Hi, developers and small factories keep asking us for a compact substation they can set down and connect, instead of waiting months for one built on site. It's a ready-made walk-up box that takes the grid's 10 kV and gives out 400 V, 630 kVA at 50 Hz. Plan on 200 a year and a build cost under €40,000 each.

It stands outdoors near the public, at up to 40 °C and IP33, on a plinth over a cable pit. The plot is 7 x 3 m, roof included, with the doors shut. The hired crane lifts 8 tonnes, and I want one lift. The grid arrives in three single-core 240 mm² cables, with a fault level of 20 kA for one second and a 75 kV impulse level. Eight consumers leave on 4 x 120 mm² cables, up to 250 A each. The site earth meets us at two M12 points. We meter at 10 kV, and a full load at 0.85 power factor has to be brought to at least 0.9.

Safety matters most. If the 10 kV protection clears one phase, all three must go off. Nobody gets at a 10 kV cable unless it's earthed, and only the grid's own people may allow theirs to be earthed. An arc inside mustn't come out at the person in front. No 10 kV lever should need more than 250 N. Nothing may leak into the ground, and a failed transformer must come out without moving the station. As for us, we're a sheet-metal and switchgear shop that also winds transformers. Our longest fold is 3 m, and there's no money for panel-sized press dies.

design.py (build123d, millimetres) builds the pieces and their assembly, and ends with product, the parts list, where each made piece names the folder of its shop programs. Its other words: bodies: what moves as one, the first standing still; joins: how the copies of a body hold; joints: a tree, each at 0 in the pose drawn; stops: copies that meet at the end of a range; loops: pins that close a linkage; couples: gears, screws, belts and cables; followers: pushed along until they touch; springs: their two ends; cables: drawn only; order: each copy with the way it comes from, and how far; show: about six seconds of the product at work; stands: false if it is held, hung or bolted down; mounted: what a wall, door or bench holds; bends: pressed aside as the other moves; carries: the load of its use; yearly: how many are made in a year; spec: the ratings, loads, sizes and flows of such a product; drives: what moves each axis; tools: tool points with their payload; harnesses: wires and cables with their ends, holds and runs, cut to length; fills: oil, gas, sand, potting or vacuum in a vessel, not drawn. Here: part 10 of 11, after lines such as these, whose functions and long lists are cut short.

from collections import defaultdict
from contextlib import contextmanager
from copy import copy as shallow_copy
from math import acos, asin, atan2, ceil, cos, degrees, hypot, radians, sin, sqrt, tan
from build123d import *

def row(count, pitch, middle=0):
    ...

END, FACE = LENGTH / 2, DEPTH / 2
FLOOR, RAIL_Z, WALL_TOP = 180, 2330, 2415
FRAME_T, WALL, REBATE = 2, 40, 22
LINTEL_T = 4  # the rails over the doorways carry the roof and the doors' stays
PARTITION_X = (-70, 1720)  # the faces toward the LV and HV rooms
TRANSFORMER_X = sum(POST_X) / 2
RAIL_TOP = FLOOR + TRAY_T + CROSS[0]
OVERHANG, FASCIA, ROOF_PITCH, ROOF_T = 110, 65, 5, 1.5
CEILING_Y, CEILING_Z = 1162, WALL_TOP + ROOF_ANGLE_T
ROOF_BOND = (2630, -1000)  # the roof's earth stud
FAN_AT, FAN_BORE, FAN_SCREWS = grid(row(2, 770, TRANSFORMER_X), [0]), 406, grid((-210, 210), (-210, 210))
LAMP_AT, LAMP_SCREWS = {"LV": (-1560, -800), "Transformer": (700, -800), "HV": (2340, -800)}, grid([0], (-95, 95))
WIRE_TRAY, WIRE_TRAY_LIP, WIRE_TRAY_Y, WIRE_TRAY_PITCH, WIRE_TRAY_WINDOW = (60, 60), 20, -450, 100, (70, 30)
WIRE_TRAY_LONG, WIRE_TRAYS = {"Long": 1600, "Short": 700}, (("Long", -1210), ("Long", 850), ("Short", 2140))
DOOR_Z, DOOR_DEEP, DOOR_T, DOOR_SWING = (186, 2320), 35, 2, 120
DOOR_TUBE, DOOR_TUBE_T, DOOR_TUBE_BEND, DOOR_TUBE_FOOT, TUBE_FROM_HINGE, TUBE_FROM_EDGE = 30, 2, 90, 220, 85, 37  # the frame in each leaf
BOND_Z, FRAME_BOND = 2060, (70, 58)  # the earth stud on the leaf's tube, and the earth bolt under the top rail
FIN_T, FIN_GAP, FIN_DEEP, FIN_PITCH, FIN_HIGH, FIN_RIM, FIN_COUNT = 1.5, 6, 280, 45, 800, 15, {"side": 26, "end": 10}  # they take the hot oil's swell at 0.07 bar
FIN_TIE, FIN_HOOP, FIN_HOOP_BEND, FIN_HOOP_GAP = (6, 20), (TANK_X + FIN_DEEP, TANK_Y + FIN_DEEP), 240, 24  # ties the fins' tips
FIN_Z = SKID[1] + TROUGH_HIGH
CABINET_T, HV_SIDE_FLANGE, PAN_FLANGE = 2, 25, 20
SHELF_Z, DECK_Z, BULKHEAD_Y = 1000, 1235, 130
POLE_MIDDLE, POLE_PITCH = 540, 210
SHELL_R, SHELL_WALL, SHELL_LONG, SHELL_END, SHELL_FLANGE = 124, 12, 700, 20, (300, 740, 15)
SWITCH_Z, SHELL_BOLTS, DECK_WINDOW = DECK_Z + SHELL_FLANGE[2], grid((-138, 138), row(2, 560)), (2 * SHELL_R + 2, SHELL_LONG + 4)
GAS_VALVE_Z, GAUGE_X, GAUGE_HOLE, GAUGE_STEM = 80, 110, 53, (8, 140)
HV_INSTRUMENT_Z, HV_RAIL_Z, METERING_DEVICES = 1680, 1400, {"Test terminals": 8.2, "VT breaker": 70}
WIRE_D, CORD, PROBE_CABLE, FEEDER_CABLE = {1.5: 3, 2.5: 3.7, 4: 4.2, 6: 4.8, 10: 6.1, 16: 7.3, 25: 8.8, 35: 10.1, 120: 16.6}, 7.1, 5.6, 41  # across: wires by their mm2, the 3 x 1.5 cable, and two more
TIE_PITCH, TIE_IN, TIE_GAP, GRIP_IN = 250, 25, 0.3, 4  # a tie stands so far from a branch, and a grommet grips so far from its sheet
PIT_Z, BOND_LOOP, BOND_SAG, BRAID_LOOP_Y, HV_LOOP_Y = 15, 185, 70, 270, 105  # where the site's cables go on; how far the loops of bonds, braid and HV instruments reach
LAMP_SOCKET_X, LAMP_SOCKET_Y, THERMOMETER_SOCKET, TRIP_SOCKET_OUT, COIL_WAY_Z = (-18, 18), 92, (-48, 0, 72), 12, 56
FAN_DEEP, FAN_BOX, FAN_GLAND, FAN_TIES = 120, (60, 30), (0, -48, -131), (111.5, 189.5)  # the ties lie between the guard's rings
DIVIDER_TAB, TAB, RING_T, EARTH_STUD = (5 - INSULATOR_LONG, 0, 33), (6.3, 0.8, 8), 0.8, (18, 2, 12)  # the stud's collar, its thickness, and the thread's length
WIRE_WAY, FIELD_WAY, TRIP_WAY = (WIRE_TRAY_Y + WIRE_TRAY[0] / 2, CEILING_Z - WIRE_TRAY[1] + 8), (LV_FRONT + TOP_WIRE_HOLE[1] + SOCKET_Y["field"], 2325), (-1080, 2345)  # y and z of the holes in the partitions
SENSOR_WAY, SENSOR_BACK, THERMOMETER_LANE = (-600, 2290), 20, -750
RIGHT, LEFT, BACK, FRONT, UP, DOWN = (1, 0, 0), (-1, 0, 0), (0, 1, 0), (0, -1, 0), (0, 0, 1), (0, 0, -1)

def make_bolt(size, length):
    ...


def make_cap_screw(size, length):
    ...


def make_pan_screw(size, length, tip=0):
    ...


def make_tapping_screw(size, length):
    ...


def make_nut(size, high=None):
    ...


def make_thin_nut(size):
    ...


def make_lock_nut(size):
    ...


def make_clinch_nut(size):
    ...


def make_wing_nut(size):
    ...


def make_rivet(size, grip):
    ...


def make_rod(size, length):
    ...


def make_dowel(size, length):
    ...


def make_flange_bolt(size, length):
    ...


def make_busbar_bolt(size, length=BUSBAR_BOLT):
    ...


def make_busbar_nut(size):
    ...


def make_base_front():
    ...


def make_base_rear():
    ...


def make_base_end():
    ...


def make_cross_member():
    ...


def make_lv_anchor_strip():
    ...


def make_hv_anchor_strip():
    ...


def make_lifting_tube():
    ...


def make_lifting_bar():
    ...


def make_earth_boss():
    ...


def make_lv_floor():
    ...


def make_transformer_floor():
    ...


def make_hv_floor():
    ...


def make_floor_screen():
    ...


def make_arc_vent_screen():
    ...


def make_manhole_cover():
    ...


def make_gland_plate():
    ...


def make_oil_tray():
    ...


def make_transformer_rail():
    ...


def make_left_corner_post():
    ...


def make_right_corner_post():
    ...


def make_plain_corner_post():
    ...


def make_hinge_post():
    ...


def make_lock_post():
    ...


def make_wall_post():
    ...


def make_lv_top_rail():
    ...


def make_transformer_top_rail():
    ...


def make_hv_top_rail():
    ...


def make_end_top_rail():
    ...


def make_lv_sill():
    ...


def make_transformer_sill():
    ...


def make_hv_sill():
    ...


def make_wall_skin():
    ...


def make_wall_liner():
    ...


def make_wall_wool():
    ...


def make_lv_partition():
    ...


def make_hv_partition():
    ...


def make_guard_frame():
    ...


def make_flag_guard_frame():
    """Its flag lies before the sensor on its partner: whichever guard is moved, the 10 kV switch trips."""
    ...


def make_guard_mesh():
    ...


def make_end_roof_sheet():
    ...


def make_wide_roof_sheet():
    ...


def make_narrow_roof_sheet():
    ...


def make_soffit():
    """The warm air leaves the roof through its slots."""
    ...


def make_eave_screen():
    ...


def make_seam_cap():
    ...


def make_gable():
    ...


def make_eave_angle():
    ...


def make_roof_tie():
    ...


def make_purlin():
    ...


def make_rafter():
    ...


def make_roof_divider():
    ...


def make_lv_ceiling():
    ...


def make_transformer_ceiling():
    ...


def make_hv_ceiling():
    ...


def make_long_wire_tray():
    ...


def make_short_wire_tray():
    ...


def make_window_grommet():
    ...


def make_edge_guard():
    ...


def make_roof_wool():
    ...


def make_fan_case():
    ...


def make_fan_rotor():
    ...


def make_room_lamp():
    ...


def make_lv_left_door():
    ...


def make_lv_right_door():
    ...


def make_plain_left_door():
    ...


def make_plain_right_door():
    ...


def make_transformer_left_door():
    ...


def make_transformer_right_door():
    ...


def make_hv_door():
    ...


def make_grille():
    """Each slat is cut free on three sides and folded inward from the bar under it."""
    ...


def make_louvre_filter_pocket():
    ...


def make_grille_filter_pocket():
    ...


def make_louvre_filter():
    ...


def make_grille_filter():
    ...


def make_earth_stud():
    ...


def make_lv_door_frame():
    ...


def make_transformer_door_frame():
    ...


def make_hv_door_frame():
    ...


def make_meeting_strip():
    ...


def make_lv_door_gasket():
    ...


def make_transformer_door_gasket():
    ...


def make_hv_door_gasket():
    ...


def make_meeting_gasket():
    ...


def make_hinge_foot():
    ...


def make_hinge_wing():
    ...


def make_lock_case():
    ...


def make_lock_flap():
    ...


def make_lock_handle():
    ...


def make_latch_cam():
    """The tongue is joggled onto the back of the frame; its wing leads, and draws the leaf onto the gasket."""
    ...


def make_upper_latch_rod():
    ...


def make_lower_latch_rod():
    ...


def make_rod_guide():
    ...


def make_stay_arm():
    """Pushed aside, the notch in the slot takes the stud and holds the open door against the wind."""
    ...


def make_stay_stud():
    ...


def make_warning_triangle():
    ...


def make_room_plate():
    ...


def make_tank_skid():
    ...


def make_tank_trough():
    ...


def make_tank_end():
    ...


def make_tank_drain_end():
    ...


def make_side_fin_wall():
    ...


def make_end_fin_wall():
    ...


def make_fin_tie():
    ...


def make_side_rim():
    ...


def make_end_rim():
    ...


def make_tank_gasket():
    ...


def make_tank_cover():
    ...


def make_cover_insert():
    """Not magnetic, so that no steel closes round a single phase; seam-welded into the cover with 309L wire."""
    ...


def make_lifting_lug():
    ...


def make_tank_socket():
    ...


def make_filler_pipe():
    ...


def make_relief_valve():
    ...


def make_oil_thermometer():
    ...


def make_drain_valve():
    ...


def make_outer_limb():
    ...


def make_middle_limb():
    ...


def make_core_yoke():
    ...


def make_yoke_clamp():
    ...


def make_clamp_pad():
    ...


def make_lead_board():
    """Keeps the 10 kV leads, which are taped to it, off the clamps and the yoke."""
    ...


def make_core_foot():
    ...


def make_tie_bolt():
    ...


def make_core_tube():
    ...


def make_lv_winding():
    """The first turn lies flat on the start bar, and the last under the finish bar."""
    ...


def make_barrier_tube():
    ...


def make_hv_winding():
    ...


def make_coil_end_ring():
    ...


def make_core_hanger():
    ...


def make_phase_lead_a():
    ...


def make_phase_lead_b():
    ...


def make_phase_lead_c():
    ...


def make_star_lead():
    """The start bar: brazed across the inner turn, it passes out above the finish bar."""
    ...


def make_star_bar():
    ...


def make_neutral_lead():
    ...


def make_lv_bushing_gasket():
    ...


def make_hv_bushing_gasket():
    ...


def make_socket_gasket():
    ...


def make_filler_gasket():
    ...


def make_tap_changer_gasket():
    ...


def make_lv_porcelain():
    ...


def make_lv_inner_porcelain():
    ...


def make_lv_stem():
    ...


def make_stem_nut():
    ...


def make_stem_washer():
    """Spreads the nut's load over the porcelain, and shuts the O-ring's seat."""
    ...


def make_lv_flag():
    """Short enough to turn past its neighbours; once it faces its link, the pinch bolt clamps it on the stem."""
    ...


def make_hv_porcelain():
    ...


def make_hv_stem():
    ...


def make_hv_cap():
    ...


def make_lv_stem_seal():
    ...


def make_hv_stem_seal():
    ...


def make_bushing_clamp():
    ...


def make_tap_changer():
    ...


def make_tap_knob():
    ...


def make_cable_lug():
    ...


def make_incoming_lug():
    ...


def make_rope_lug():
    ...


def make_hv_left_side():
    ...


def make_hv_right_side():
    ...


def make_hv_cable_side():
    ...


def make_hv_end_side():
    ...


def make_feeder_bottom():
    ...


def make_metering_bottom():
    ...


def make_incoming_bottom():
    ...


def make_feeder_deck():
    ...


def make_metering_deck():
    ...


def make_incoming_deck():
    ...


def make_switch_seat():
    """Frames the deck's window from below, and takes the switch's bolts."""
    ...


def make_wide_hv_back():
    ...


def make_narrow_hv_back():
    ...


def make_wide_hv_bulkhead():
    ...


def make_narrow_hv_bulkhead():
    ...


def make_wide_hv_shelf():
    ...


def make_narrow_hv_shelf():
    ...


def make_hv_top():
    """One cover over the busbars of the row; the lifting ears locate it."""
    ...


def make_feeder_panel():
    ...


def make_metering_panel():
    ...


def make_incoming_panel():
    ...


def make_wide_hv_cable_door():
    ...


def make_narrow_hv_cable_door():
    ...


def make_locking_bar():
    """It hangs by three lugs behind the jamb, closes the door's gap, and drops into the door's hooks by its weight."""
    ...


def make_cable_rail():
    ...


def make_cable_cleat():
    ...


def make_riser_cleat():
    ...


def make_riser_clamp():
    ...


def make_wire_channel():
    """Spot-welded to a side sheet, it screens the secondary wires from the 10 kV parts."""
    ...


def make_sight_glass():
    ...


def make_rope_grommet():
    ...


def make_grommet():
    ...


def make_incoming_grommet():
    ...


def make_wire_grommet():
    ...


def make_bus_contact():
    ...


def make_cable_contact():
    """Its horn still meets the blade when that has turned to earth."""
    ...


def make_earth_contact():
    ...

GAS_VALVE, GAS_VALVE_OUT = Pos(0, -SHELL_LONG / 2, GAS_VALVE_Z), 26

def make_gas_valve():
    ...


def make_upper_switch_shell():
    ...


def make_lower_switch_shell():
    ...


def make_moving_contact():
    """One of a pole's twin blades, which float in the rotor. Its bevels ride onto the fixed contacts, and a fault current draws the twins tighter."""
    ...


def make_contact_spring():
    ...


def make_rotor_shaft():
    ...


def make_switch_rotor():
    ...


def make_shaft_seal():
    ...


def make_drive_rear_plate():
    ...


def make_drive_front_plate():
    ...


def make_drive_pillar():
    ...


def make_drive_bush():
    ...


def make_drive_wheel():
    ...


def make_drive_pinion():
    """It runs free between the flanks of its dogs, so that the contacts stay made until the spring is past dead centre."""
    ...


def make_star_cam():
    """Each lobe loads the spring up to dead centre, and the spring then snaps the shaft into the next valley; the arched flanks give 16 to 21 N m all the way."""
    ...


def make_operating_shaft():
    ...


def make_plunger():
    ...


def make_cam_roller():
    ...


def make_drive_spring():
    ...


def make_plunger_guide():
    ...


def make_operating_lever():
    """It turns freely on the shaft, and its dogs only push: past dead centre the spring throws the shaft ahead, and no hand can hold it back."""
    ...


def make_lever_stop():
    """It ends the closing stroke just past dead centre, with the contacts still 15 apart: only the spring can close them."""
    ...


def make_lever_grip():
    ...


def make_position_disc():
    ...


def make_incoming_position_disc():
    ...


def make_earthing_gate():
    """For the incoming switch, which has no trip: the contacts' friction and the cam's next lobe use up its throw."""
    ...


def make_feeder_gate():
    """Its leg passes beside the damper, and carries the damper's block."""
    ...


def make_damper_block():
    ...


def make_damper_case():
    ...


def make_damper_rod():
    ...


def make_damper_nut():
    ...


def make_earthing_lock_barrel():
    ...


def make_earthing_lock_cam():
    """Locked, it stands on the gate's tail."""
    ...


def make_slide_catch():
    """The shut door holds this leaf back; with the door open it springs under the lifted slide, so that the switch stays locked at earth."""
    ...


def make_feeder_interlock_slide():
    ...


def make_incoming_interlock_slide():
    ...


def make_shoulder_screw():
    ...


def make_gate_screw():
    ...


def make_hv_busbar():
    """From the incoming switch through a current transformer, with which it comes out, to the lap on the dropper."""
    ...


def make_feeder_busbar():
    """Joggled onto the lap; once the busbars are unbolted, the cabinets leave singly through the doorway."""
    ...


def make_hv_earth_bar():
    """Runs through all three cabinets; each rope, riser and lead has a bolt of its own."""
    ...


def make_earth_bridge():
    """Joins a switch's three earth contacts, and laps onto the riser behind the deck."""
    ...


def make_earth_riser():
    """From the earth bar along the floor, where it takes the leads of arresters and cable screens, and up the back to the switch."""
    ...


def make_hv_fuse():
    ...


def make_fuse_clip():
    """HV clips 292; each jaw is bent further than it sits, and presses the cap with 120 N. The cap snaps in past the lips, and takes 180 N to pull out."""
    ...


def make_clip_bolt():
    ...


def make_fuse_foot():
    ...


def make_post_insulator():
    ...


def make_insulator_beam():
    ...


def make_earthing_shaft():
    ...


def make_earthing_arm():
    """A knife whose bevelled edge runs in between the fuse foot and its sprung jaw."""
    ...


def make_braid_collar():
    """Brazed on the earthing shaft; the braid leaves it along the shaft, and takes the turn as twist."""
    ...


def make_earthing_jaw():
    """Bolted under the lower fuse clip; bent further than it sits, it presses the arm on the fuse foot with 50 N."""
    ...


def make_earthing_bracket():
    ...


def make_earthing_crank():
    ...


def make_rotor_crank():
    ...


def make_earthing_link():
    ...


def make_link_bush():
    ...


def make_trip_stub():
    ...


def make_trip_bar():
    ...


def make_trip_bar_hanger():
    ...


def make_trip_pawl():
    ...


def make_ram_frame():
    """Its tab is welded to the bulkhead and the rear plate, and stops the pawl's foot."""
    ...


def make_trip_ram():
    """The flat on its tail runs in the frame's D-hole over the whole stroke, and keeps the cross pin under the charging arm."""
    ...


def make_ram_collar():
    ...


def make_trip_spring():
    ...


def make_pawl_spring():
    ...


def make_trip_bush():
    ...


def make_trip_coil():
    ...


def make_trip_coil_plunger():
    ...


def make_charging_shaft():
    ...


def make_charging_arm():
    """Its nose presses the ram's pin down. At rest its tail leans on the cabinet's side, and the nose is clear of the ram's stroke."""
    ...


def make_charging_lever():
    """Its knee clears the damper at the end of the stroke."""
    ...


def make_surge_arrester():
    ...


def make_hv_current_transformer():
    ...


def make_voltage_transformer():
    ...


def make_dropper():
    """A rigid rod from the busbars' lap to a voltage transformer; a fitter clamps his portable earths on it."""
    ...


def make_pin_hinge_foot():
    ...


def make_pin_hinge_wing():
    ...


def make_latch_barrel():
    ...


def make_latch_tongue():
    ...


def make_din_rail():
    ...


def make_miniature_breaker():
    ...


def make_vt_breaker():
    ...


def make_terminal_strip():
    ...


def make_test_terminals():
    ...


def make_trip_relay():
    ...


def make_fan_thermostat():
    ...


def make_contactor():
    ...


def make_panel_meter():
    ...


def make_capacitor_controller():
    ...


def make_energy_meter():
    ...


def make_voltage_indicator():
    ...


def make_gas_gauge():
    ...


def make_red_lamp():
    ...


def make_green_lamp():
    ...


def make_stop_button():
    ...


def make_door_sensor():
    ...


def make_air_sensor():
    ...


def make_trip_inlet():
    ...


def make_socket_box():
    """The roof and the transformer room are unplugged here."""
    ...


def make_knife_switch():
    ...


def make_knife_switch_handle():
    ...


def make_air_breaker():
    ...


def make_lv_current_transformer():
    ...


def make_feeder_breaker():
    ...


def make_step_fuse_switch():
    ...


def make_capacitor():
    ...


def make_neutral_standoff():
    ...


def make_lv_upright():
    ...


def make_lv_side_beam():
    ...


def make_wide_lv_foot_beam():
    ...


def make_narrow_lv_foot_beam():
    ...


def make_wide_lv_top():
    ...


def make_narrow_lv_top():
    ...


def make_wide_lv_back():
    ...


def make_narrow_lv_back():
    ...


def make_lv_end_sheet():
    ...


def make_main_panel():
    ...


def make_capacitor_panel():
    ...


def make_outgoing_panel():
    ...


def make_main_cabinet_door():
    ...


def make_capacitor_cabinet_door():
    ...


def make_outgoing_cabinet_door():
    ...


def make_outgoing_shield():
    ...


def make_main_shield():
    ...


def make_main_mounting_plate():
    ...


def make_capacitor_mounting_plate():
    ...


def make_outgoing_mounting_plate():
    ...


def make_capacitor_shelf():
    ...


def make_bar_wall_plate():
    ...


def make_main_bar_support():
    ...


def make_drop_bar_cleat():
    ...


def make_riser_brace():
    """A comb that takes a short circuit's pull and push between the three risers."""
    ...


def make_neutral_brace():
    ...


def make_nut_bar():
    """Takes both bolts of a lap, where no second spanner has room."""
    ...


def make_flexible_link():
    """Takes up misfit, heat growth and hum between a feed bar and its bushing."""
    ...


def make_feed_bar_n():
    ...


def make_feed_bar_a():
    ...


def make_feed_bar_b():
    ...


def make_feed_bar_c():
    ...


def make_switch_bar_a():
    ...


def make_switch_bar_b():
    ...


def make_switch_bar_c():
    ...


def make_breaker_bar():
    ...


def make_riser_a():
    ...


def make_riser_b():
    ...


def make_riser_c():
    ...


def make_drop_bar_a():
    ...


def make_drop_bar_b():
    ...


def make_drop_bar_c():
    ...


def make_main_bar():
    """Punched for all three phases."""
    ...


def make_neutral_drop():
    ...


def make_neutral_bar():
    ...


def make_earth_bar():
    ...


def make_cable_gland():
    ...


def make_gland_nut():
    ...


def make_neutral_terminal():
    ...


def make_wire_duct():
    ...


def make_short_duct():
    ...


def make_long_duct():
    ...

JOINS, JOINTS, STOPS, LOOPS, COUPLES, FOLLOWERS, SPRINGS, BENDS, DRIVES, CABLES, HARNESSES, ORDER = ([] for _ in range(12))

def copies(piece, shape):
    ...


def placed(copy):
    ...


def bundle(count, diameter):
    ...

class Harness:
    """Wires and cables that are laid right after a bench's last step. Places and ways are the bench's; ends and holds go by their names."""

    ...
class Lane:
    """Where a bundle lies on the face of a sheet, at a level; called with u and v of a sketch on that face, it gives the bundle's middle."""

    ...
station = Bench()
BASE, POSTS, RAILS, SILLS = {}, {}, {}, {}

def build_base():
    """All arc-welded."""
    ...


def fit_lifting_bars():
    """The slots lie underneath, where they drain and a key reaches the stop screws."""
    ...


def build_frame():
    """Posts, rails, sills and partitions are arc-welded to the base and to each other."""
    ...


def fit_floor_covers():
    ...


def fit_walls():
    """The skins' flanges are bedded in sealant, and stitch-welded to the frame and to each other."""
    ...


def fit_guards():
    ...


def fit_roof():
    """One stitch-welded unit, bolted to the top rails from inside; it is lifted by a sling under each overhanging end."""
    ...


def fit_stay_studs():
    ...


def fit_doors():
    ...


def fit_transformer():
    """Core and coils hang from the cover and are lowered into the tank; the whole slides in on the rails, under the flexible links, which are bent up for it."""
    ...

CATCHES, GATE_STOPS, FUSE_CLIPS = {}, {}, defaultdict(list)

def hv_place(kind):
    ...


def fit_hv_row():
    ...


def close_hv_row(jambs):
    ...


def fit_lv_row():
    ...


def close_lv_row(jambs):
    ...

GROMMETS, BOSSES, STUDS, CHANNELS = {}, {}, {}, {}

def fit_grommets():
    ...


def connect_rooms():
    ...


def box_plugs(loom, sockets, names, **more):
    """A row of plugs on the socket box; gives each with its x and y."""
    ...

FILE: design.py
def wire_trip_circuit():
    """Four cables from the socket box, tied along the partitions and inside the top rails, clear of the roof and of the transformer's way out."""
    loom, (y, z), face, (trip_y, high) = Harness(station, "Trip circuit"), FIELD_WAY, PARTITION_X[0] + FRAME_T, TRIP_WAY
    one, two, three = (Lane(loom, "LV partition-1", face, RIGHT, bundle(count, CORD)) for count in (1, 2, 3))
    grommet, fork = loom.grip(GROMMETS["field"], (face + GRIP_IN, y, z), RIGHT), loom.fork((face - 50, y, z), RIGHT)
    for (plug, x, _), level in zip(box_plugs(loom, "field", ("rear guard", "front guard", "thermometer", "trip coil"), fitted_in_place=True), row(4, -CORD, z)):
        loom.lay(plug, (x, y, level), fork)
    loom.lay(fork, grommet)
    *forward, parting = three.ties((y - 175, z), (THERMOMETER_LANE + 55, z))
    swing = lambda side, lane: [grommet, (face + 65, y, z), (face + 65, y + side * 72, z), lane(y + side * 142, z)]
    loom.lay(*swing(-1, three), *forward, parting)
    for side, word, wall, count, root in ((-1, "front", two, 2, [parting]), (1, "rear", one, 1, swing(1, one))):
        sensor, rail, inside = f"Door sensor-{1 + (side > 0)}", Lane(loom, RAILS[word, "Transformer"], RAIL_Z + LINTEL_T, UP, bundle(count, CORD)), side * (FACE - FRAME_BOND[1])
        u, v, w = (placed(sensor) * Pos(0, SENSOR_BACK, 0)).position
        ties = rail.ties((face + 180, inside), (u - 120, inside))
        loom.lay(*root, *wall.ties((y + 175 if side > 0 else THERMOMETER_LANE - 100, z), (side * (FACE - 180), high)), wall(side * (FACE - 110), high), rail(face + 130, inside), *ties)
        loom.lay(ties[-1], rail(u, inside), rail(u, v - side * 110), (u, v - side * 110, w), loom.plug(f"{word} guard", sensor, (u, v, w), (0, -side, 0)))
        loom.cord(f"{word} guard plug", f"{word} guard", ("L", "ALARM"), 0.1)
        if side < 0:
            rail, wall, (x, inlet_y, top) = Lane(loom, rail.sheet, RAIL_Z + LINTEL_T, UP, CORD), Lane(loom, "HV partition-1", PARTITION_X[1], RIGHT, CORD), placed("Trip inlet-1").position
            loom.lay(ties[-1], *rail.ties((u + 130, inside), (wall.level - 230, inside)), rail(wall.level - 190, inside), (wall.level - 80, *TRIP_WAY),
                     (wall.level + 50, *TRIP_WAY), (wall.level + 50, trip_y + 70, high), wall(trip_y + 140, z), *wall.ties((trip_y + 180, z), (inlet_y - 80, z)), wall(inlet_y, z), wall.tie(wall(inlet_y, z - 70), DOWN),
                     wall(inlet_y, z - 110), (x, inlet_y, top + 100), loom.plug("trip coil", "Trip inlet-1", (x, inlet_y, top + TRIP_SOCKET_OUT), UP, fitted_in_place=True))
            loom.cord("trip coil plug", "trip coil", ("TRIP", "N", "PE"), 1.3)
    lane, hoop, (u, v, w) = THERMOMETER_LANE, RAIL_TOP + FIN_Z + FIN_HIGH - FIN_RIM + FIN_TIE[0] + one.lift, (placed("Oil thermometer-1") * Pos(THERMOMETER_SOCKET)).position
    tips = TRANSFORMER_X - FIN_HOOP[0] + FIN_TIE[1] / 2
    on_fins = loom.hold("steel tie", (tips, (lane + v) / 2, hoop), BACK, tie="Fin tie-1")
    loom.lay(parting, one(lane, z), *one.ties((lane, z - 70), (lane, hoop + 120)), one(lane, hoop), (tips, lane, hoop), on_fins, (tips, v, hoop), (u - 110, v, w), loom.plug("thermometer", "Oil thermometer-1", (u, v, w), LEFT))
    loom.cord("thermometer plug", "thermometer", ("L", "ALARM", "PE"), 0.1, "silicone ")


def wire_roof():
    """From the socket box into the trays. The plugs pass the partitions' grommets, so that the cables stay on the roof when it is lifted."""
    loom, (y, z), window = Harness(station, "Lamps and fans"), WIRE_WAY, CEILING_Z - WIRE_TRAY[1] / 2
    (_, lv_end), (first, last), (hv_end, _) = (row(2, WIRE_TRAY_LONG[kind] - 100, x) for kind, x in WIRE_TRAYS)
    floor = lambda tray, count=1: Lane(loom, tray, CEILING_Z - WIRE_TRAY[1] + ROOF_T, UP, bundle(count, CORD))
    lamps, fans = [x for x, _ in LAMP_AT.values()], [x for x, _ in FAN_AT]

    def tie(x, count):
        lane = floor("Long wire tray-2", count)
        return lane.tie(lane(x, y), RIGHT)

    def to_lamp(room, outlet=False):
        (x, middle), number = LAMP_AT[room], list(LAMP_AT).index(room) + 1
        x += LAMP_SOCKET_X[outlet]
        return [(x, y, window), loom.plug(f"{room} lamp{' outlet' * outlet}", f"Room lamp-{number}", (x, middle + LAMP_SOCKET_Y, window), BACK)]

    def to_fan(number):
        x, case, under = fans[number - 1], f"Fan case-{number}", CEILING_Z - FAN_DEEP - CORD / 2 - TIE_GAP
        gland = loom.clamps(f"fan {number}", case, Vector(x, 0, CEILING_Z) + Vector(FAN_GLAND), FRONT, RIGHT, ("1", "3", "PE"), 2, "lead")
        return [(x, y, window), (x, y + 75, window), (x, -FAN_BORE / 2 - 45, under), *[loom.hold("tie", (x, -radius, under), BACK, tie=case) for radius in FAN_TIES[::-1]], gland]

    (lv_plug, x, row_y), *onward = box_plugs(loom, "roof", ("LV lamp", "Transformer lamp", "fan 1", "fan 2"))
    loom.lay(lv_plug, (x, row_y, z - 70), (x, y, z), *floor("Long wire tray-1").ties((lv_end, y), (lamps[0] + 80, y)), *to_lamp("LV"))
    fork = loom.fork((PARTITION_X[0] - 50, y, z), RIGHT)
    for (plug, x, _), level in zip(onward, row(3, -CORD, z)):
        loom.lay(plug, (x, row_y, z - 70), (x, y, level), fork)
    fan_1, lamp_in, lamp_out, fan_2 = tie(fans[0] - 100, 3), tie(lamps[1] - 110, 2), tie(lamps[1] + 110, 2), tie(fans[1] - 100, 2)
    loom.lay(fork, tie(first, 3), fan_1, lamp_in, lamp_out, fan_2, tie((fans[1] - 100 + last) / 2, 1), tie(last, 1), *floor("Short wire tray-1").ties((hv_end, y), (lamps[2] - 110, y)), *to_lamp("HV"))
    for root, branch in ((fan_1, to_fan(1)), (lamp_in, to_lamp("Transformer")), (lamp_out, to_lamp("Transformer", True)), (fan_2, to_fan(2))):
        loom.lay(root, *branch)
    for load, net, amps in (("LV lamp", "L", 0.1), ("Transformer lamp", "L", 0.2), ("fan 1", "FAN", 0.75), ("fan 2", "FAN", 0.75)):
        loom.cord(f"{load} plug", load, (net, "N", "PE"), amps)
    loom.cord("Transformer lamp outlet", "HV lamp", ("L", "N", "PE"), 0.1)


def fit_bonded_roof():
    loom, (x, y), under = Harness(station, "Roof bond"), ROOF_BOND, CEILING_Z - EARTH_STUD[1]
    rail = loom.ring("rail", "Flange bolt M5x10", (x, FRAME_BOND[1] - FACE, RAIL_Z), BACK, DOWN, [(0, 100, 0)])
    fit_roof()
    loom.earth("6 mm2 flex", rail, (x, y - 80, RAIL_Z - 3), (x, y - 45, under - 3), loom.ring("roof", "Nut M8", (x, y, under), FRONT, DOWN, stud=STUDS["roof"]))


def bond_door(post, door, hand):
    """A loop that hangs beside the hinge, long enough for the leaf's whole swing."""
    loom, stud, (x, y) = Harness(post, f"Bond of the {door}"), DOOR_T + DOOR_TUBE + EARTH_STUD[1], FRAME_BOND
    leaf = loom.at(body=door).ring("leaf", "Nut M8", (hand * TUBE_FROM_HINGE, stud, BOND_Z), DOWN, BACK, [(0, 100, 0)], STUDS[door])
    rail = loom.ring("rail", "Flange bolt M5x10", (hand * x, y, RAIL_Z), (hand, 0, 0), DOWN, [(0, 100, 0)])
    loom.lay(leaf, (hand * TUBE_FROM_HINGE, stud + 3, BOND_Z - BOND_SAG), (hand * BOND_LOOP, y, BOND_Z - BOND_SAG), (hand * (BOND_LOOP - 15), y, RAIL_Z - 5), rail, radius=45)
    loom.wire("PE", "leaf.1", "rail.1", "6 mm2 flex")


def bend_capillaries():
    """Copper tubes 3 x 1 from each switch's gas valve to its gauge."""
    port, behind, level = POLE_MIDDLE - SHELL_LONG / 2 - GAS_VALVE_OUT, BULKHEAD_Y + 21, SWITCH_Z + GAS_VALVE_Z
    corners = [Vector(corner) for corner in ((0, port, level), (0, behind, level), (GAUGE_X, behind, level), (GAUGE_X, behind, HV_INSTRUMENT_Z), (GAUGE_X, GAUGE_STEM[1] - CABINET_T, HV_INSTRUMENT_Z))]
    ways = [(b - a).normalized() for a, b in zip(corners, corners[1:])]
    bends = [mark for corner, come, go in zip(corners[1:], ways, ways[1:]) for mark in ((corner - come * 9.3, come), (corner + go * 9.3, go))]
    for kind in GATE_STOPS:
        cabinet = station.at(hv_place(kind))
        CABLES.append({"d": 3, "finish": "copper", "through": [["station", cabinet.spot(*place), cabinet.way(way)] for place, way in [(corners[0], ways[0]), *bends, (corners[-1], ways[-1])]]})


build_base()
fit_lifting_bars()
build_frame()
fit_stay_studs()
fit_floor_covers()
fit_grommets()
LV_JAMBS = fit_lv_row()
fit_transformer()
HV_JAMBS = fit_hv_row()
connect_rooms()
close_lv_row(LV_JAMBS)
close_hv_row(HV_JAMBS)
bend_capillaries()
fit_doors()
fit_walls()
fit_guards()
wire_trip_circuit()
fit_bonded_roof()
wire_roof()

if __name__ == "__main__":
    assembly = Compound(children=[
        *copies("Base front", make_base_front()),  # Base front
        *copies("Base rear", make_base_rear()),  # Base rear
        *copies("Base end", make_base_end()),  # Base end
        *copies("Cross member", make_cross_member()),  # Cross member
        *copies("LV anchor strip", make_lv_anchor_strip()),  # LV anchor strip
        *copies("HV anchor strip", make_hv_anchor_strip()),  # HV anchor strip
        *copies("Lifting tube", make_lifting_tube()),  # Lifting tube
        *copies("Lifting bar", make_lifting_bar()),  # Lifting bar
        *copies("Earth boss", make_earth_boss()),  # Earth boss
        *copies("LV floor", make_lv_floor()),  # LV floor
        *copies("Transformer floor", make_transformer_floor()),  # Transformer floor
        *copies("HV floor", make_hv_floor()),  # HV floor
        *copies("Floor screen", make_floor_screen()),  # Floor screen
        *copies("Arc vent screen", make_arc_vent_screen()),  # Arc vent screen
        *copies("Manhole cover", make_manhole_cover()),  # Manhole cover
        *copies("Gland plate", make_gland_plate()),  # Gland plate
        *copies("Oil tray", make_oil_tray()),  # Oil tray
        *copies("Transformer rail", make_transformer_rail()),  # Transformer rail
        *copies("Left corner post", make_left_corner_post()),  # Left corner post
        *copies("Right corner post", make_right_corner_post()),  # Right corner post
        *copies("Plain corner post", make_plain_corner_post()),  # Plain corner post
        *copies("Hinge post", make_hinge_post()),  # Hinge post
        *copies("Lock post", make_lock_post()),  # Lock post
        *copies("Wall post", make_wall_post()),  # Wall post
        *copies("LV top rail", make_lv_top_rail()),  # LV top rail
        *copies("Transformer top rail", make_transformer_top_rail()),  # Transformer top rail
        *copies("HV top rail", make_hv_top_rail()),  # HV top rail
        *copies("End top rail", make_end_top_rail()),  # End top rail
        *copies("LV sill", make_lv_sill()),  # LV sill
        *copies("Transformer sill", make_transformer_sill()),  # Transformer sill
        *copies("HV sill", make_hv_sill()),  # HV sill
        *copies("Wall skin", make_wall_skin()),  # Wall skin
        *copies("Wall liner", make_wall_liner()),  # Wall liner
        *copies("Wall wool", make_wall_wool()),  # Wall wool
        *copies("LV partition", make_lv_partition()),  # LV partition
        *copies("HV partition", make_hv_partition()),  # HV partition
        *copies("Guard frame", make_guard_frame()),  # Guard frame
        *copies("Flag guard frame", make_flag_guard_frame()),  # Flag guard frame
        *copies("Guard mesh", make_guard_mesh()),  # Guard mesh
        *copies("End roof sheet", make_end_roof_sheet()),  # End roof sheet
        *copies("Wide roof sheet", make_wide_roof_sheet()),  # Wide roof sheet
        *copies("Narrow roof sheet", make_narrow_roof_sheet()),  # Narrow roof sheet
        *copies("Soffit", make_soffit()),  # Soffit
        *copies("Eave screen", make_eave_screen()),  # Eave screen
        *copies("Seam cap", make_seam_cap()),  # Seam cap
        *copies("Gable", make_gable()),  # Gable
        *copies("Eave angle", make_eave_angle()),  # Eave angle
        *copies("Roof tie", make_roof_tie()),  # Roof tie
        *copies("Purlin", make_purlin()),  # Purlin
        *copies("Rafter", make_rafter()),  # Rafter
        *copies("Roof divider", make_roof_divider()),  # Roof divider
        *copies("LV ceiling", make_lv_ceiling()),  # LV ceiling
        *copies("Transformer ceiling", make_transformer_ceiling()),  # Transformer ceiling
        *copies("HV ceiling", make_hv_ceiling()),  # HV ceiling
        *copies("Long wire tray", make_long_wire_tray()),  # Long wire tray
        *copies("Short wire tray", make_short_wire_tray()),  # Short wire tray
        *copies("Roof wool", make_roof_wool()),  # Roof wool
        *copies("Fan case", make_fan_case()),  # Fan case
        *copies("Fan rotor", make_fan_rotor()),  # Fan rotor
        *copies("Room lamp", make_room_lamp()),  # Room lamp
        *copies("LV left door", make_lv_left_door()),  # LV left door
        *copies("LV right door", make_lv_right_door()),  # LV right door
        *copies("Plain left door", make_plain_left_door()),  # Plain left door
        *copies("Plain right door", make_plain_right_door()),  # Plain right door
        *copies("Transformer left door", make_transformer_left_door()),  # Transformer left door
        *copies("Transformer right door", make_transformer_right_door()),  # Transformer right door
        *copies("HV door", make_hv_door()),  # HV door
        *copies("Grille", make_grille()),  # Grille
        *copies("Louvre filter pocket", make_louvre_filter_pocket()),  # Louvre filter pocket
        *copies("Grille filter pocket", make_grille_filter_pocket()),  # Grille filter pocket
        *copies("Louvre filter", make_louvre_filter()),  # Louvre filter
        *copies("Grille filter", make_grille_filter()),  # Grille filter
        *copies("LV door frame", make_lv_door_frame()),  # LV door frame
        *copies("Transformer door frame", make_transformer_door_frame()),  # Transformer door frame
        *copies("HV door frame", make_hv_door_frame()),  # HV door frame
        *copies("Meeting strip", make_meeting_strip()),  # Meeting strip
        *copies("LV door gasket", make_lv_door_gasket()),  # LV door gasket
        *copies("Transformer door gasket", make_transformer_door_gasket()),  # Transformer door gasket
        *copies("HV door gasket", make_hv_door_gasket()),  # HV door gasket
        *copies("Meeting gasket", make_meeting_gasket()),  # Meeting gasket
        *copies("Hinge foot", make_hinge_foot()),  # Hinge foot
        *copies("Hinge wing", make_hinge_wing()),  # Hinge wing
        *copies("Lock case", make_lock_case()),  # Lock case
        *copies("Lock flap", make_lock_flap()),  # Lock flap
        *copies("Lock handle", make_lock_handle()),  # Lock handle
        *copies("Latch cam", make_latch_cam()),  # Latch cam
        *copies("Upper latch rod", make_upper_latch_rod()),  # Upper latch rod
        *copies("Lower latch rod", make_lower_latch_rod()),  # Lower latch rod
        *copies("Rod guide", make_rod_guide()),  # Rod guide
        *copies("Stay arm", make_stay_arm()),  # Stay arm
        *copies("Stay stud", make_stay_stud()),  # Stay stud
        *copies("Warning triangle", make_warning_triangle()),  # Warning triangle
        *copies("Room plate", make_room_plate()),  # Room plate
        *copies("Tank skid", make_tank_skid()),  # Tank skid
        *copies("Tank trough", make_tank_trough()),  # Tank trough
        *copies("Tank end", make_tank_end()),  # Tank end
        *copies("Tank drain end", make_tank_drain_end()),  # Tank drain end
        *copies("Side fin wall", make_side_fin_wall()),  # Side fin wall
        *copies("End fin wall", make_end_fin_wall()),  # End fin wall
        *copies("Fin tie", make_fin_tie()),  # Fin tie
        *copies("Side rim", make_side_rim()),  # Side rim
        *copies("End rim", make_end_rim()),  # End rim
        *copies("Tank gasket", make_tank_gasket()),  # Tank gasket
        *copies("Tank cover", make_tank_cover()),  # Tank cover
        *copies("Cover insert", make_cover_insert()),  # Cover insert
        *copies("Lifting lug", make_lifting_lug()),  # Lifting lug
        *copies("Tank socket", make_tank_socket()),  # Tank socket
        *copies("Filler pipe", make_filler_pipe()),  # Filler pipe
        *copies("Relief valve", make_relief_valve()),  # Relief valve
        *copies("Oil thermometer", make_oil_thermometer()),  # Oil thermometer
        *copies("Drain valve", make_drain_valve()),  # Drain valve
        *copies("Outer limb", make_outer_limb()),  # Outer limb
        *copies("Middle limb", make_middle_limb()),  # Middle limb
        *copies("Core yoke", make_core_yoke()),  # Core yoke
        *copies("Yoke clamp", make_yoke_clamp()),  # Yoke clamp
        *copies("Clamp pad", make_clamp_pad()),  # Clamp pad
        *copies("Core foot", make_core_foot()),  # Core foot
        *copies("Tie bolt", make_tie_bolt()),  # Tie bolt
        *copies("Core tube", make_core_tube()),  # Core tube
        *copies("LV winding", make_lv_winding()),  # LV winding
        *copies("Barrier tube", make_barrier_tube()),  # Barrier tube
        *copies("HV winding", make_hv_winding()),  # HV winding
        *copies("Coil end ring", make_coil_end_ring()),  # Coil end ring
        *copies("Core hanger", make_core_hanger()),  # Core hanger
        *copies("Phase lead A", make_phase_lead_a()),  # Phase lead A
        *copies("Phase lead B", make_phase_lead_b()),  # Phase lead B
        *copies("Phase lead C", make_phase_lead_c()),  # Phase lead C
        *copies("Star lead", make_star_lead()),  # Star lead
        *copies("Star bar", make_star_bar()),  # Star bar
        *copies("Neutral lead", make_neutral_lead()),  # Neutral lead
        *copies("LV bushing gasket", make_lv_bushing_gasket()),  # LV bushing gasket
        *copies("HV bushing gasket", make_hv_bushing_gasket()),  # HV bushing gasket
        *copies("Socket gasket", make_socket_gasket()),  # Socket gasket
        *copies("Filler gasket", make_filler_gasket()),  # Filler gasket
        *copies("Tap changer gasket", make_tap_changer_gasket()),  # Tap changer gasket
        *copies("LV porcelain", make_lv_porcelain()),  # LV porcelain
        *copies("LV inner porcelain", make_lv_inner_porcelain()),  # LV inner porcelain
        *copies("LV stem", make_lv_stem()),  # LV stem
        *copies("LV flag", make_lv_flag()),  # LV flag
        *copies("HV porcelain", make_hv_porcelain()),  # HV porcelain
        *copies("HV stem", make_hv_stem()),  # HV stem
        *copies("HV cap", make_hv_cap()),  # HV cap
        *copies("LV stem seal", make_lv_stem_seal()),  # LV stem seal
        *copies("HV stem seal", make_hv_stem_seal()),  # HV stem seal
        *copies("Stem nut", make_stem_nut()),  # Stem nut
        *copies("Stem washer", make_stem_washer()),  # Stem washer
        *copies("Bushing clamp", make_bushing_clamp()),  # Bushing clamp
        *copies("Tap changer", make_tap_changer()),  # Tap changer
        *copies("Tap knob", make_tap_knob()),  # Tap knob
        *copies("Cable lug", make_cable_lug()),  # Cable lug
        *copies("Incoming lug", make_incoming_lug()),  # Incoming lug
        *copies("HV left side", make_hv_left_side()),  # HV left side
        *copies("HV right side", make_hv_right_side()),  # HV right side
        *copies("HV cable side", make_hv_cable_side()),  # HV cable side
        *copies("HV end side", make_hv_end_side()),  # HV end side
        *copies("Feeder bottom", make_feeder_bottom()),  # Feeder bottom
        *copies("Metering bottom", make_metering_bottom()),  # Metering bottom
        *copies("Incoming bottom", make_incoming_bottom()),  # Incoming bottom
        *copies("Feeder deck", make_feeder_deck()),  # Feeder deck
        *copies("Metering deck", make_metering_deck()),  # Metering deck
        *copies("Incoming deck", make_incoming_deck()),  # Incoming deck
        *copies("Switch seat", make_switch_seat()),  # Switch seat
        *copies("Wide HV back", make_wide_hv_back()),  # Wide HV back
        *copies("Narrow HV back", make_narrow_hv_back()),  # Narrow HV back
        *copies("Wide HV bulkhead", make_wide_hv_bulkhead()),  # Wide HV bulkhead
        *copies("Narrow HV bulkhead", make_narrow_hv_bulkhead()),  # Narrow HV bulkhead
        *copies("Wide HV shelf", make_wide_hv_shelf()),  # Wide HV shelf
        *copies("Narrow HV shelf", make_narrow_hv_shelf()),  # Narrow HV shelf
        *copies("HV top", make_hv_top()),  # HV top
        *copies("Feeder panel", make_feeder_panel()),  # Feeder panel
        *copies("Metering panel", make_metering_panel()),  # Metering panel
        *copies("Incoming panel", make_incoming_panel()),  # Incoming panel
        *copies("Wide HV cable door", make_wide_hv_cable_door()),  # Wide HV cable door
        *copies("Narrow HV cable door", make_narrow_hv_cable_door()),  # Narrow HV cable door
        *copies("Locking bar", make_locking_bar()),  # Locking bar
        *copies("Sight glass", make_sight_glass()),  # Sight glass
        *copies("Cable rail", make_cable_rail()),  # Cable rail
        *copies("Cable cleat", make_cable_cleat()),  # Cable cleat
        *copies("Riser cleat", make_riser_cleat()),  # Riser cleat
        *copies("Grommet", make_grommet()),  # Grommet
        *copies("Incoming grommet", make_incoming_grommet()),  # Incoming grommet
        *copies("Wire grommet", make_wire_grommet()),  # Wire grommet
        *copies("Bus contact", make_bus_contact()),  # Bus contact
        *copies("Cable contact", make_cable_contact()),  # Cable contact
        *copies("Earth contact", make_earth_contact()),  # Earth contact
        *copies("Gas valve", make_gas_valve()),  # Gas valve
        *copies("Upper switch shell", make_upper_switch_shell()),  # Upper switch shell
        *copies("Lower switch shell", make_lower_switch_shell()),  # Lower switch shell
        *copies("Moving contact", make_moving_contact()),  # Moving contact
        *copies("Contact spring", make_contact_spring()),  # Contact spring
        *copies("Rotor shaft", make_rotor_shaft()),  # Rotor shaft
        *copies("Switch rotor", make_switch_rotor()),  # Switch rotor
        *copies("Shaft seal", make_shaft_seal()),  # Shaft seal
        *copies("Drive rear plate", make_drive_rear_plate()),  # Drive rear plate
        *copies("Drive front plate", make_drive_front_plate()),  # Drive front plate
        *copies("Drive pillar", make_drive_pillar()),  # Drive pillar
        *copies("Drive bush", make_drive_bush()),  # Drive bush
        *copies("Drive wheel", make_drive_wheel()),  # Drive wheel
        *copies("Drive pinion", make_drive_pinion()),  # Drive pinion
        *copies("Star cam", make_star_cam()),  # Star cam
        *copies("Operating shaft", make_operating_shaft()),  # Operating shaft
        *copies("Plunger", make_plunger()),  # Plunger
        *copies("Cam roller", make_cam_roller()),  # Cam roller
        *copies("Drive spring", make_drive_spring()),  # Drive spring
        *copies("Plunger guide", make_plunger_guide()),  # Plunger guide
        *copies("Operating lever", make_operating_lever()),  # Operating lever
        *copies("Lever stop", make_lever_stop()),  # Lever stop
        *copies("Lever grip", make_lever_grip()),  # Lever grip
        *copies("Position disc", make_position_disc()),  # Position disc
        *copies("Incoming position disc", make_incoming_position_disc()),  # Incoming position disc
        *copies("Earthing gate", make_earthing_gate()),  # Earthing gate
        *copies("Feeder gate", make_feeder_gate()),  # Feeder gate
        *copies("Damper block", make_damper_block()),  # Damper block
        *copies("Damper case", make_damper_case()),  # Damper case
        *copies("Damper rod", make_damper_rod()),  # Damper rod
        *copies("Damper nut", make_damper_nut()),  # Damper nut
        *copies("Earthing lock barrel", make_earthing_lock_barrel()),  # Earthing lock barrel
        *copies("Earthing lock cam", make_earthing_lock_cam()),  # Earthing lock cam
        *copies("Slide catch", make_slide_catch()),  # Slide catch
        *copies("Gate screw", make_gate_screw()),  # Gate screw
        *copies("Feeder interlock slide", make_feeder_interlock_slide()),  # Feeder interlock slide
        *copies("Incoming interlock slide", make_incoming_interlock_slide()),  # Incoming interlock slide
        *copies("Shoulder screw", make_shoulder_screw()),  # Shoulder screw
        *copies("HV busbar", make_hv_busbar()),  # HV busbar

        *copies("Feeder busbar", make_feeder_busbar()),  # Feeder busbar
        *copies("HV earth bar", make_hv_earth_bar()),  # HV earth bar
        *copies("HV fuse", make_hv_fuse()),  # HV fuse
        *copies("Fuse clip", make_fuse_clip()),  # Fuse clip
        *copies("Clip bolt", make_clip_bolt()),  # Clip bolt
        *copies("Fuse foot", make_fuse_foot()),  # Fuse foot
        *copies("Post insulator", make_post_insulator()),  # Post insulator
        *copies("Insulator beam", make_insulator_beam()),  # Insulator beam
        *copies("Earthing shaft", make_earthing_shaft()),  # Earthing shaft
        *copies("Earthing arm", make_earthing_arm()),  # Earthing arm
        *copies("Earthing jaw", make_earthing_jaw()),  # Earthing jaw
        *copies("Earthing bracket", make_earthing_bracket()),  # Earthing bracket
        *copies("Earthing crank", make_earthing_crank()),  # Earthing crank
        *copies("Rotor crank", make_rotor_crank()),  # Rotor crank
        *copies("Trip stub", make_trip_stub()),  # Trip stub
        *copies("Trip bar", make_trip_bar()),  # Trip bar
        *copies("Trip bar hanger", make_trip_bar_hanger()),  # Trip bar hanger
        *copies("Trip pawl", make_trip_pawl()),  # Trip pawl
        *copies("Ram frame", make_ram_frame()),  # Ram frame
        *copies("Trip ram", make_trip_ram()),  # Trip ram
        *copies("Ram collar", make_ram_collar()),  # Ram collar
        *copies("Trip spring", make_trip_spring()),  # Trip spring
        *copies("Pawl spring", make_pawl_spring()),  # Pawl spring
        *copies("Trip bush", make_trip_bush()),  # Trip bush
        *copies("Trip coil", make_trip_coil()),  # Trip coil
        *copies("Trip coil plunger", make_trip_coil_plunger()),  # Trip coil plunger
        *copies("Charging shaft", make_charging_shaft()),  # Charging shaft
        *copies("Charging arm", make_charging_arm()),  # Charging arm
        *copies("Charging lever", make_charging_lever()),  # Charging lever
        *copies("Earthing link", make_earthing_link()),  # Earthing link
        *copies("Link bush", make_link_bush()),  # Link bush
        *copies("Surge arrester", make_surge_arrester()),  # Surge arrester
        *copies("HV current transformer", make_hv_current_transformer()),  # HV current transformer
        *copies("Voltage transformer", make_voltage_transformer()),  # Voltage transformer
        *copies("Dropper", make_dropper()),  # Dropper
        *copies("Pin hinge foot", make_pin_hinge_foot()),  # Pin hinge foot
        *copies("Pin hinge wing", make_pin_hinge_wing()),  # Pin hinge wing
        *copies("Latch barrel", make_latch_barrel()),  # Latch barrel
        *copies("Latch tongue", make_latch_tongue()),  # Latch tongue
        *copies("DIN rail", make_din_rail()),  # DIN rail
        *copies("Miniature breaker", make_miniature_breaker()),  # Miniature breaker
        *copies("Terminal strip", make_terminal_strip()),  # Terminal strip
        *copies("Fan thermostat", make_fan_thermostat()),  # Fan thermostat
        *copies("Contactor", make_contactor()),  # Contactor
        *copies("Panel meter", make_panel_meter()),  # Panel meter
        *copies("Capacitor controller", make_capacitor_controller()),  # Capacitor controller
        *copies("Energy meter", make_energy_meter()),  # Energy meter
        *copies("Voltage indicator", make_voltage_indicator()),  # Voltage indicator
        *copies("Gas gauge", make_gas_gauge()),  # Gas gauge
        *copies("Red lamp", make_red_lamp()),  # Red lamp
        *copies("Green lamp", make_green_lamp()),  # Green lamp
        *copies("Stop button", make_stop_button()),  # Stop button
        *copies("Door sensor", make_door_sensor()),  # Door sensor
        *copies("Air sensor", make_air_sensor()),  # Air sensor
        *copies("Knife switch", make_knife_switch()),  # Knife switch
        *copies("Knife switch handle", make_knife_switch_handle()),  # Knife switch handle
        *copies("Air breaker", make_air_breaker()),  # Air breaker
        *copies("LV current transformer", make_lv_current_transformer()),  # LV current transformer
        *copies("Feeder breaker", make_feeder_breaker()),  # Feeder breaker
        *copies("Step fuse switch", make_step_fuse_switch()),  # Step fuse switch
        *copies("Capacitor", make_capacitor()),  # Capacitor
        *copies("Neutral standoff", make_neutral_standoff()),  # Neutral standoff
        *copies("LV upright", make_lv_upright()),  # LV upright
        *copies("LV side beam", make_lv_side_beam()),  # LV side beam
        *copies("Wide LV foot beam", make_wide_lv_foot_beam()),  # Wide LV foot beam
        *copies("Narrow LV foot beam", make_narrow_lv_foot_beam()),  # Narrow LV foot beam
        *copies("Wide LV top", make_wide_lv_top()),  # Wide LV top
        *copies("Narrow LV top", make_narrow_lv_top()),  # Narrow LV top
        *copies("Wide LV back", make_wide_lv_back()),  # Wide LV back
        *copies("Narrow LV back", make_narrow_lv_back()),  # Narrow LV back
        *copies("LV end sheet", make_lv_end_sheet()),  # LV end sheet
        *copies("Main panel", make_main_panel()),  # Main panel
        *copies("Capacitor panel", make_capacitor_panel()),  # Capacitor panel
        *copies("Outgoing panel", make_outgoing_panel()),  # Outgoing panel
        *copies("Main cabinet door", make_main_cabinet_door()),  # Main cabinet door
        *copies("Capacitor cabinet door", make_capacitor_cabinet_door()),  # Capacitor cabinet door
        *copies("Outgoing cabinet door", make_outgoing_cabinet_door()),  # Outgoing cabinet door
        *copies("Outgoing shield", make_outgoing_shield()),  # Outgoing shield
        *copies("Main shield", make_main_shield()),  # Main shield
        *copies("Main mounting plate", make_main_mounting_plate()),  # Main mounting plate
        *copies("Capacitor mounting plate", make_capacitor_mounting_plate()),  # Capacitor mounting plate
        *copies("Outgoing mounting plate", make_outgoing_mounting_plate()),  # Outgoing mounting plate
        *copies("Capacitor shelf", make_capacitor_shelf()),  # Capacitor shelf
        *copies("Bar wall plate", make_bar_wall_plate()),  # Bar wall plate
        *copies("Main bar support", make_main_bar_support()),  # Main bar support
        *copies("Drop bar cleat", make_drop_bar_cleat()),  # Drop bar cleat
        *copies("Riser brace", make_riser_brace()),  # Riser brace
        *copies("Neutral brace", make_neutral_brace()),  # Neutral brace
        *copies("Nut bar", make_nut_bar()),  # Nut bar
        *copies("Flexible link", make_flexible_link()),  # Flexible link
        *copies("Feed bar N", make_feed_bar_n()),  # Feed bar N
        *copies("Feed bar A", make_feed_bar_a()),  # Feed bar A
        *copies("Feed bar B", make_feed_bar_b()),  # Feed bar B
        *copies("Feed bar C", make_feed_bar_c()),  # Feed bar C
        *copies("Switch bar A", make_switch_bar_a()),  # Switch bar A
        *copies("Switch bar B", make_switch_bar_b()),  # Switch bar B
        *copies("Switch bar C", make_switch_bar_c()),  # Switch bar C
        *copies("Breaker bar", make_breaker_bar()),  # Breaker bar
        *copies("Riser A", make_riser_a()),  # Riser A
        *copies("Riser B", make_riser_b()),  # Riser B
        *copies("Riser C", make_riser_c()),  # Riser C
        *copies("Drop bar A", make_drop_bar_a()),  # Drop bar A
        *copies("Drop bar B", make_drop_bar_b()),  # Drop bar B
        *copies("Drop bar C", make_drop_bar_c()),  # Drop bar C
        *copies("Main bar", make_main_bar()),  # Main bar
        *copies("Neutral drop", make_neutral_drop()),  # Neutral drop
        *copies("Neutral bar", make_neutral_bar()),  # Neutral bar
        *copies("Earth bar", make_earth_bar()),  # Earth bar
        *copies("Neutral terminal", make_neutral_terminal()),  # Neutral terminal
        *copies("Wire duct", make_wire_duct()),  # Wire duct
        *copies("Bolt M12x20", make_bolt(12, 20)),  # Bolt M12x20
        *copies("Cap screw M10x16", make_cap_screw(10, 16)),  # Cap screw M10x16
        *copies("Bolt M6x12", make_bolt(6, 12)),  # Bolt M6x12
        *copies("Tapping screw 4.8x13", make_tapping_screw(4.8, 13)),  # Tapping screw 4.8x13
        *copies("Tapping screw 4.8x38", make_tapping_screw(4.8, 38)),  # Tapping screw 4.8x38
        *copies("Bolt M8x25", make_bolt(8, 25)),  # Bolt M8x25
        *copies("Nut M8", make_nut(8)),  # Nut M8
        *copies("Bolt M8x16", make_bolt(8, 16)),  # Bolt M8x16
        *copies("Pan screw M5x35", make_pan_screw(5, 35)),  # Pan screw M5x35
        *copies("Busbar bolt M12", make_busbar_bolt(12)),  # Busbar bolt M12
        *copies("Busbar nut M12", make_busbar_nut(12)),  # Busbar nut M12
        *copies("Busbar bolt M10", make_busbar_bolt(10)),  # Busbar bolt M10
        *copies("Busbar nut M10", make_busbar_nut(10)),  # Busbar nut M10
        *copies("Lock nut M12", make_lock_nut(12)),  # Lock nut M12
        *copies("Nut M10", make_nut(10)),  # Nut M10
        *copies("Bolt M10x20", make_bolt(10, 20)),  # Bolt M10x20
        *copies("Flange bolt M5x10", make_flange_bolt(5, 10)),  # Flange bolt M5x10
        *copies("Flange bolt M8x16", make_flange_bolt(8, 16)),  # Flange bolt M8x16
        *copies("Flange bolt M8x45", make_flange_bolt(8, 45)),  # Flange bolt M8x45
        *copies("Flange bolt M10x20", make_flange_bolt(10, 20)),  # Flange bolt M10x20
        *copies("Flange bolt M10x30", make_flange_bolt(10, 30)),  # Flange bolt M10x30
        *copies("Flange bolt M12x16", make_flange_bolt(12, 16)),  # Flange bolt M12x16
        *copies("Bolt M6x55", make_bolt(6, 55)),  # Bolt M6x55
        *copies("Bolt M12x25", make_bolt(12, 25)),  # Bolt M12x25
        *copies("Dowel 8x90", make_dowel(8, 90)),  # Dowel 8x90
        *copies("Dowel 8x65", make_dowel(8, 65)),  # Dowel 8x65
        *copies("Dowel 6x36", make_dowel(6, 36)),  # Dowel 6x36
        *copies("Dowel 8x20", make_dowel(8, 20)),  # Dowel 8x20
        *copies("Rivet 8x15", make_rivet(8, 15)),  # Rivet 8x15
        *copies("Rivet 8x18.2", make_rivet(8, 18.2)),  # Rivet 8x18.2
        *copies("Pan screw M5x8", make_pan_screw(5, 8)),  # Pan screw M5x8
        *copies("Bolt M16x250", make_bolt(16, 250)),  # Bolt M16x250
        *copies("Lock nut M16", make_lock_nut(16)),  # Lock nut M16
        *copies("Rod M10x45", make_rod(10, 45)),  # Rod M10x45
        *copies("Thin nut M30x2", make_thin_nut(30)),  # Thin nut M30x2
        *copies("Bolt M10x25", make_bolt(10, 25)),  # Bolt M10x25
        *copies("Bolt M10x60", make_bolt(10, 60)),  # Bolt M10x60
        *copies("Dowel 20x50", make_dowel(20, 50)),  # Dowel 20x50
        *copies("Bolt M16x35", make_bolt(16, 35)),  # Bolt M16x35
        *copies("Rivet 8x36.3", make_rivet(8, 36.3)),  # Rivet 8x36.3
        *copies("Rivet 5x12", make_rivet(5, 12)),  # Rivet 5x12
        *copies("Wing nut M8", make_wing_nut(8)),  # Wing nut M8
        *copies("Pan screw M6x12", make_pan_screw(6, 12)),  # Pan screw M6x12
        *copies("Clinch nut M5", make_clinch_nut(5)),  # Clinch nut M5
        *copies("Clinch nut M6", make_clinch_nut(6)),  # Clinch nut M6
        *copies("Lead board", make_lead_board()),  # Lead board
        *copies("Riser clamp", make_riser_clamp()),  # Riser clamp
        *copies("Earth bridge", make_earth_bridge()),  # Earth bridge
        *copies("Earth riser", make_earth_riser()),  # Earth riser
        *copies("Braid collar", make_braid_collar()),  # Braid collar
        *copies("Window grommet", make_window_grommet()),  # Window grommet
        *copies("Edge guard", make_edge_guard()),  # Edge guard
        *copies("Earth stud", make_earth_stud()),  # Earth stud
        *copies("Rope lug", make_rope_lug()),  # Rope lug
        *copies("Wire channel", make_wire_channel()),  # Wire channel
        *copies("Rope grommet", make_rope_grommet()),  # Rope grommet
        *copies("VT breaker", make_vt_breaker()),  # VT breaker
        *copies("Test terminals", make_test_terminals()),  # Test terminals
        *copies("Trip relay", make_trip_relay()),  # Trip relay
        *copies("Trip inlet", make_trip_inlet()),  # Trip inlet
        *copies("Socket box", make_socket_box()),  # Socket box
        *copies("Cable gland", make_cable_gland()),  # Cable gland
        *copies("Gland nut", make_gland_nut()),  # Gland nut
        *copies("Short duct", make_short_duct()),  # Short duct
        *copies("Long duct", make_long_duct()),  # Long duct
        *copies("Flange bolt M8x10", make_flange_bolt(8, 10)),  # Flange bolt M8x10
    ])

product = {
    "name": "Prefabricated box substation",
    "yearly": 200,
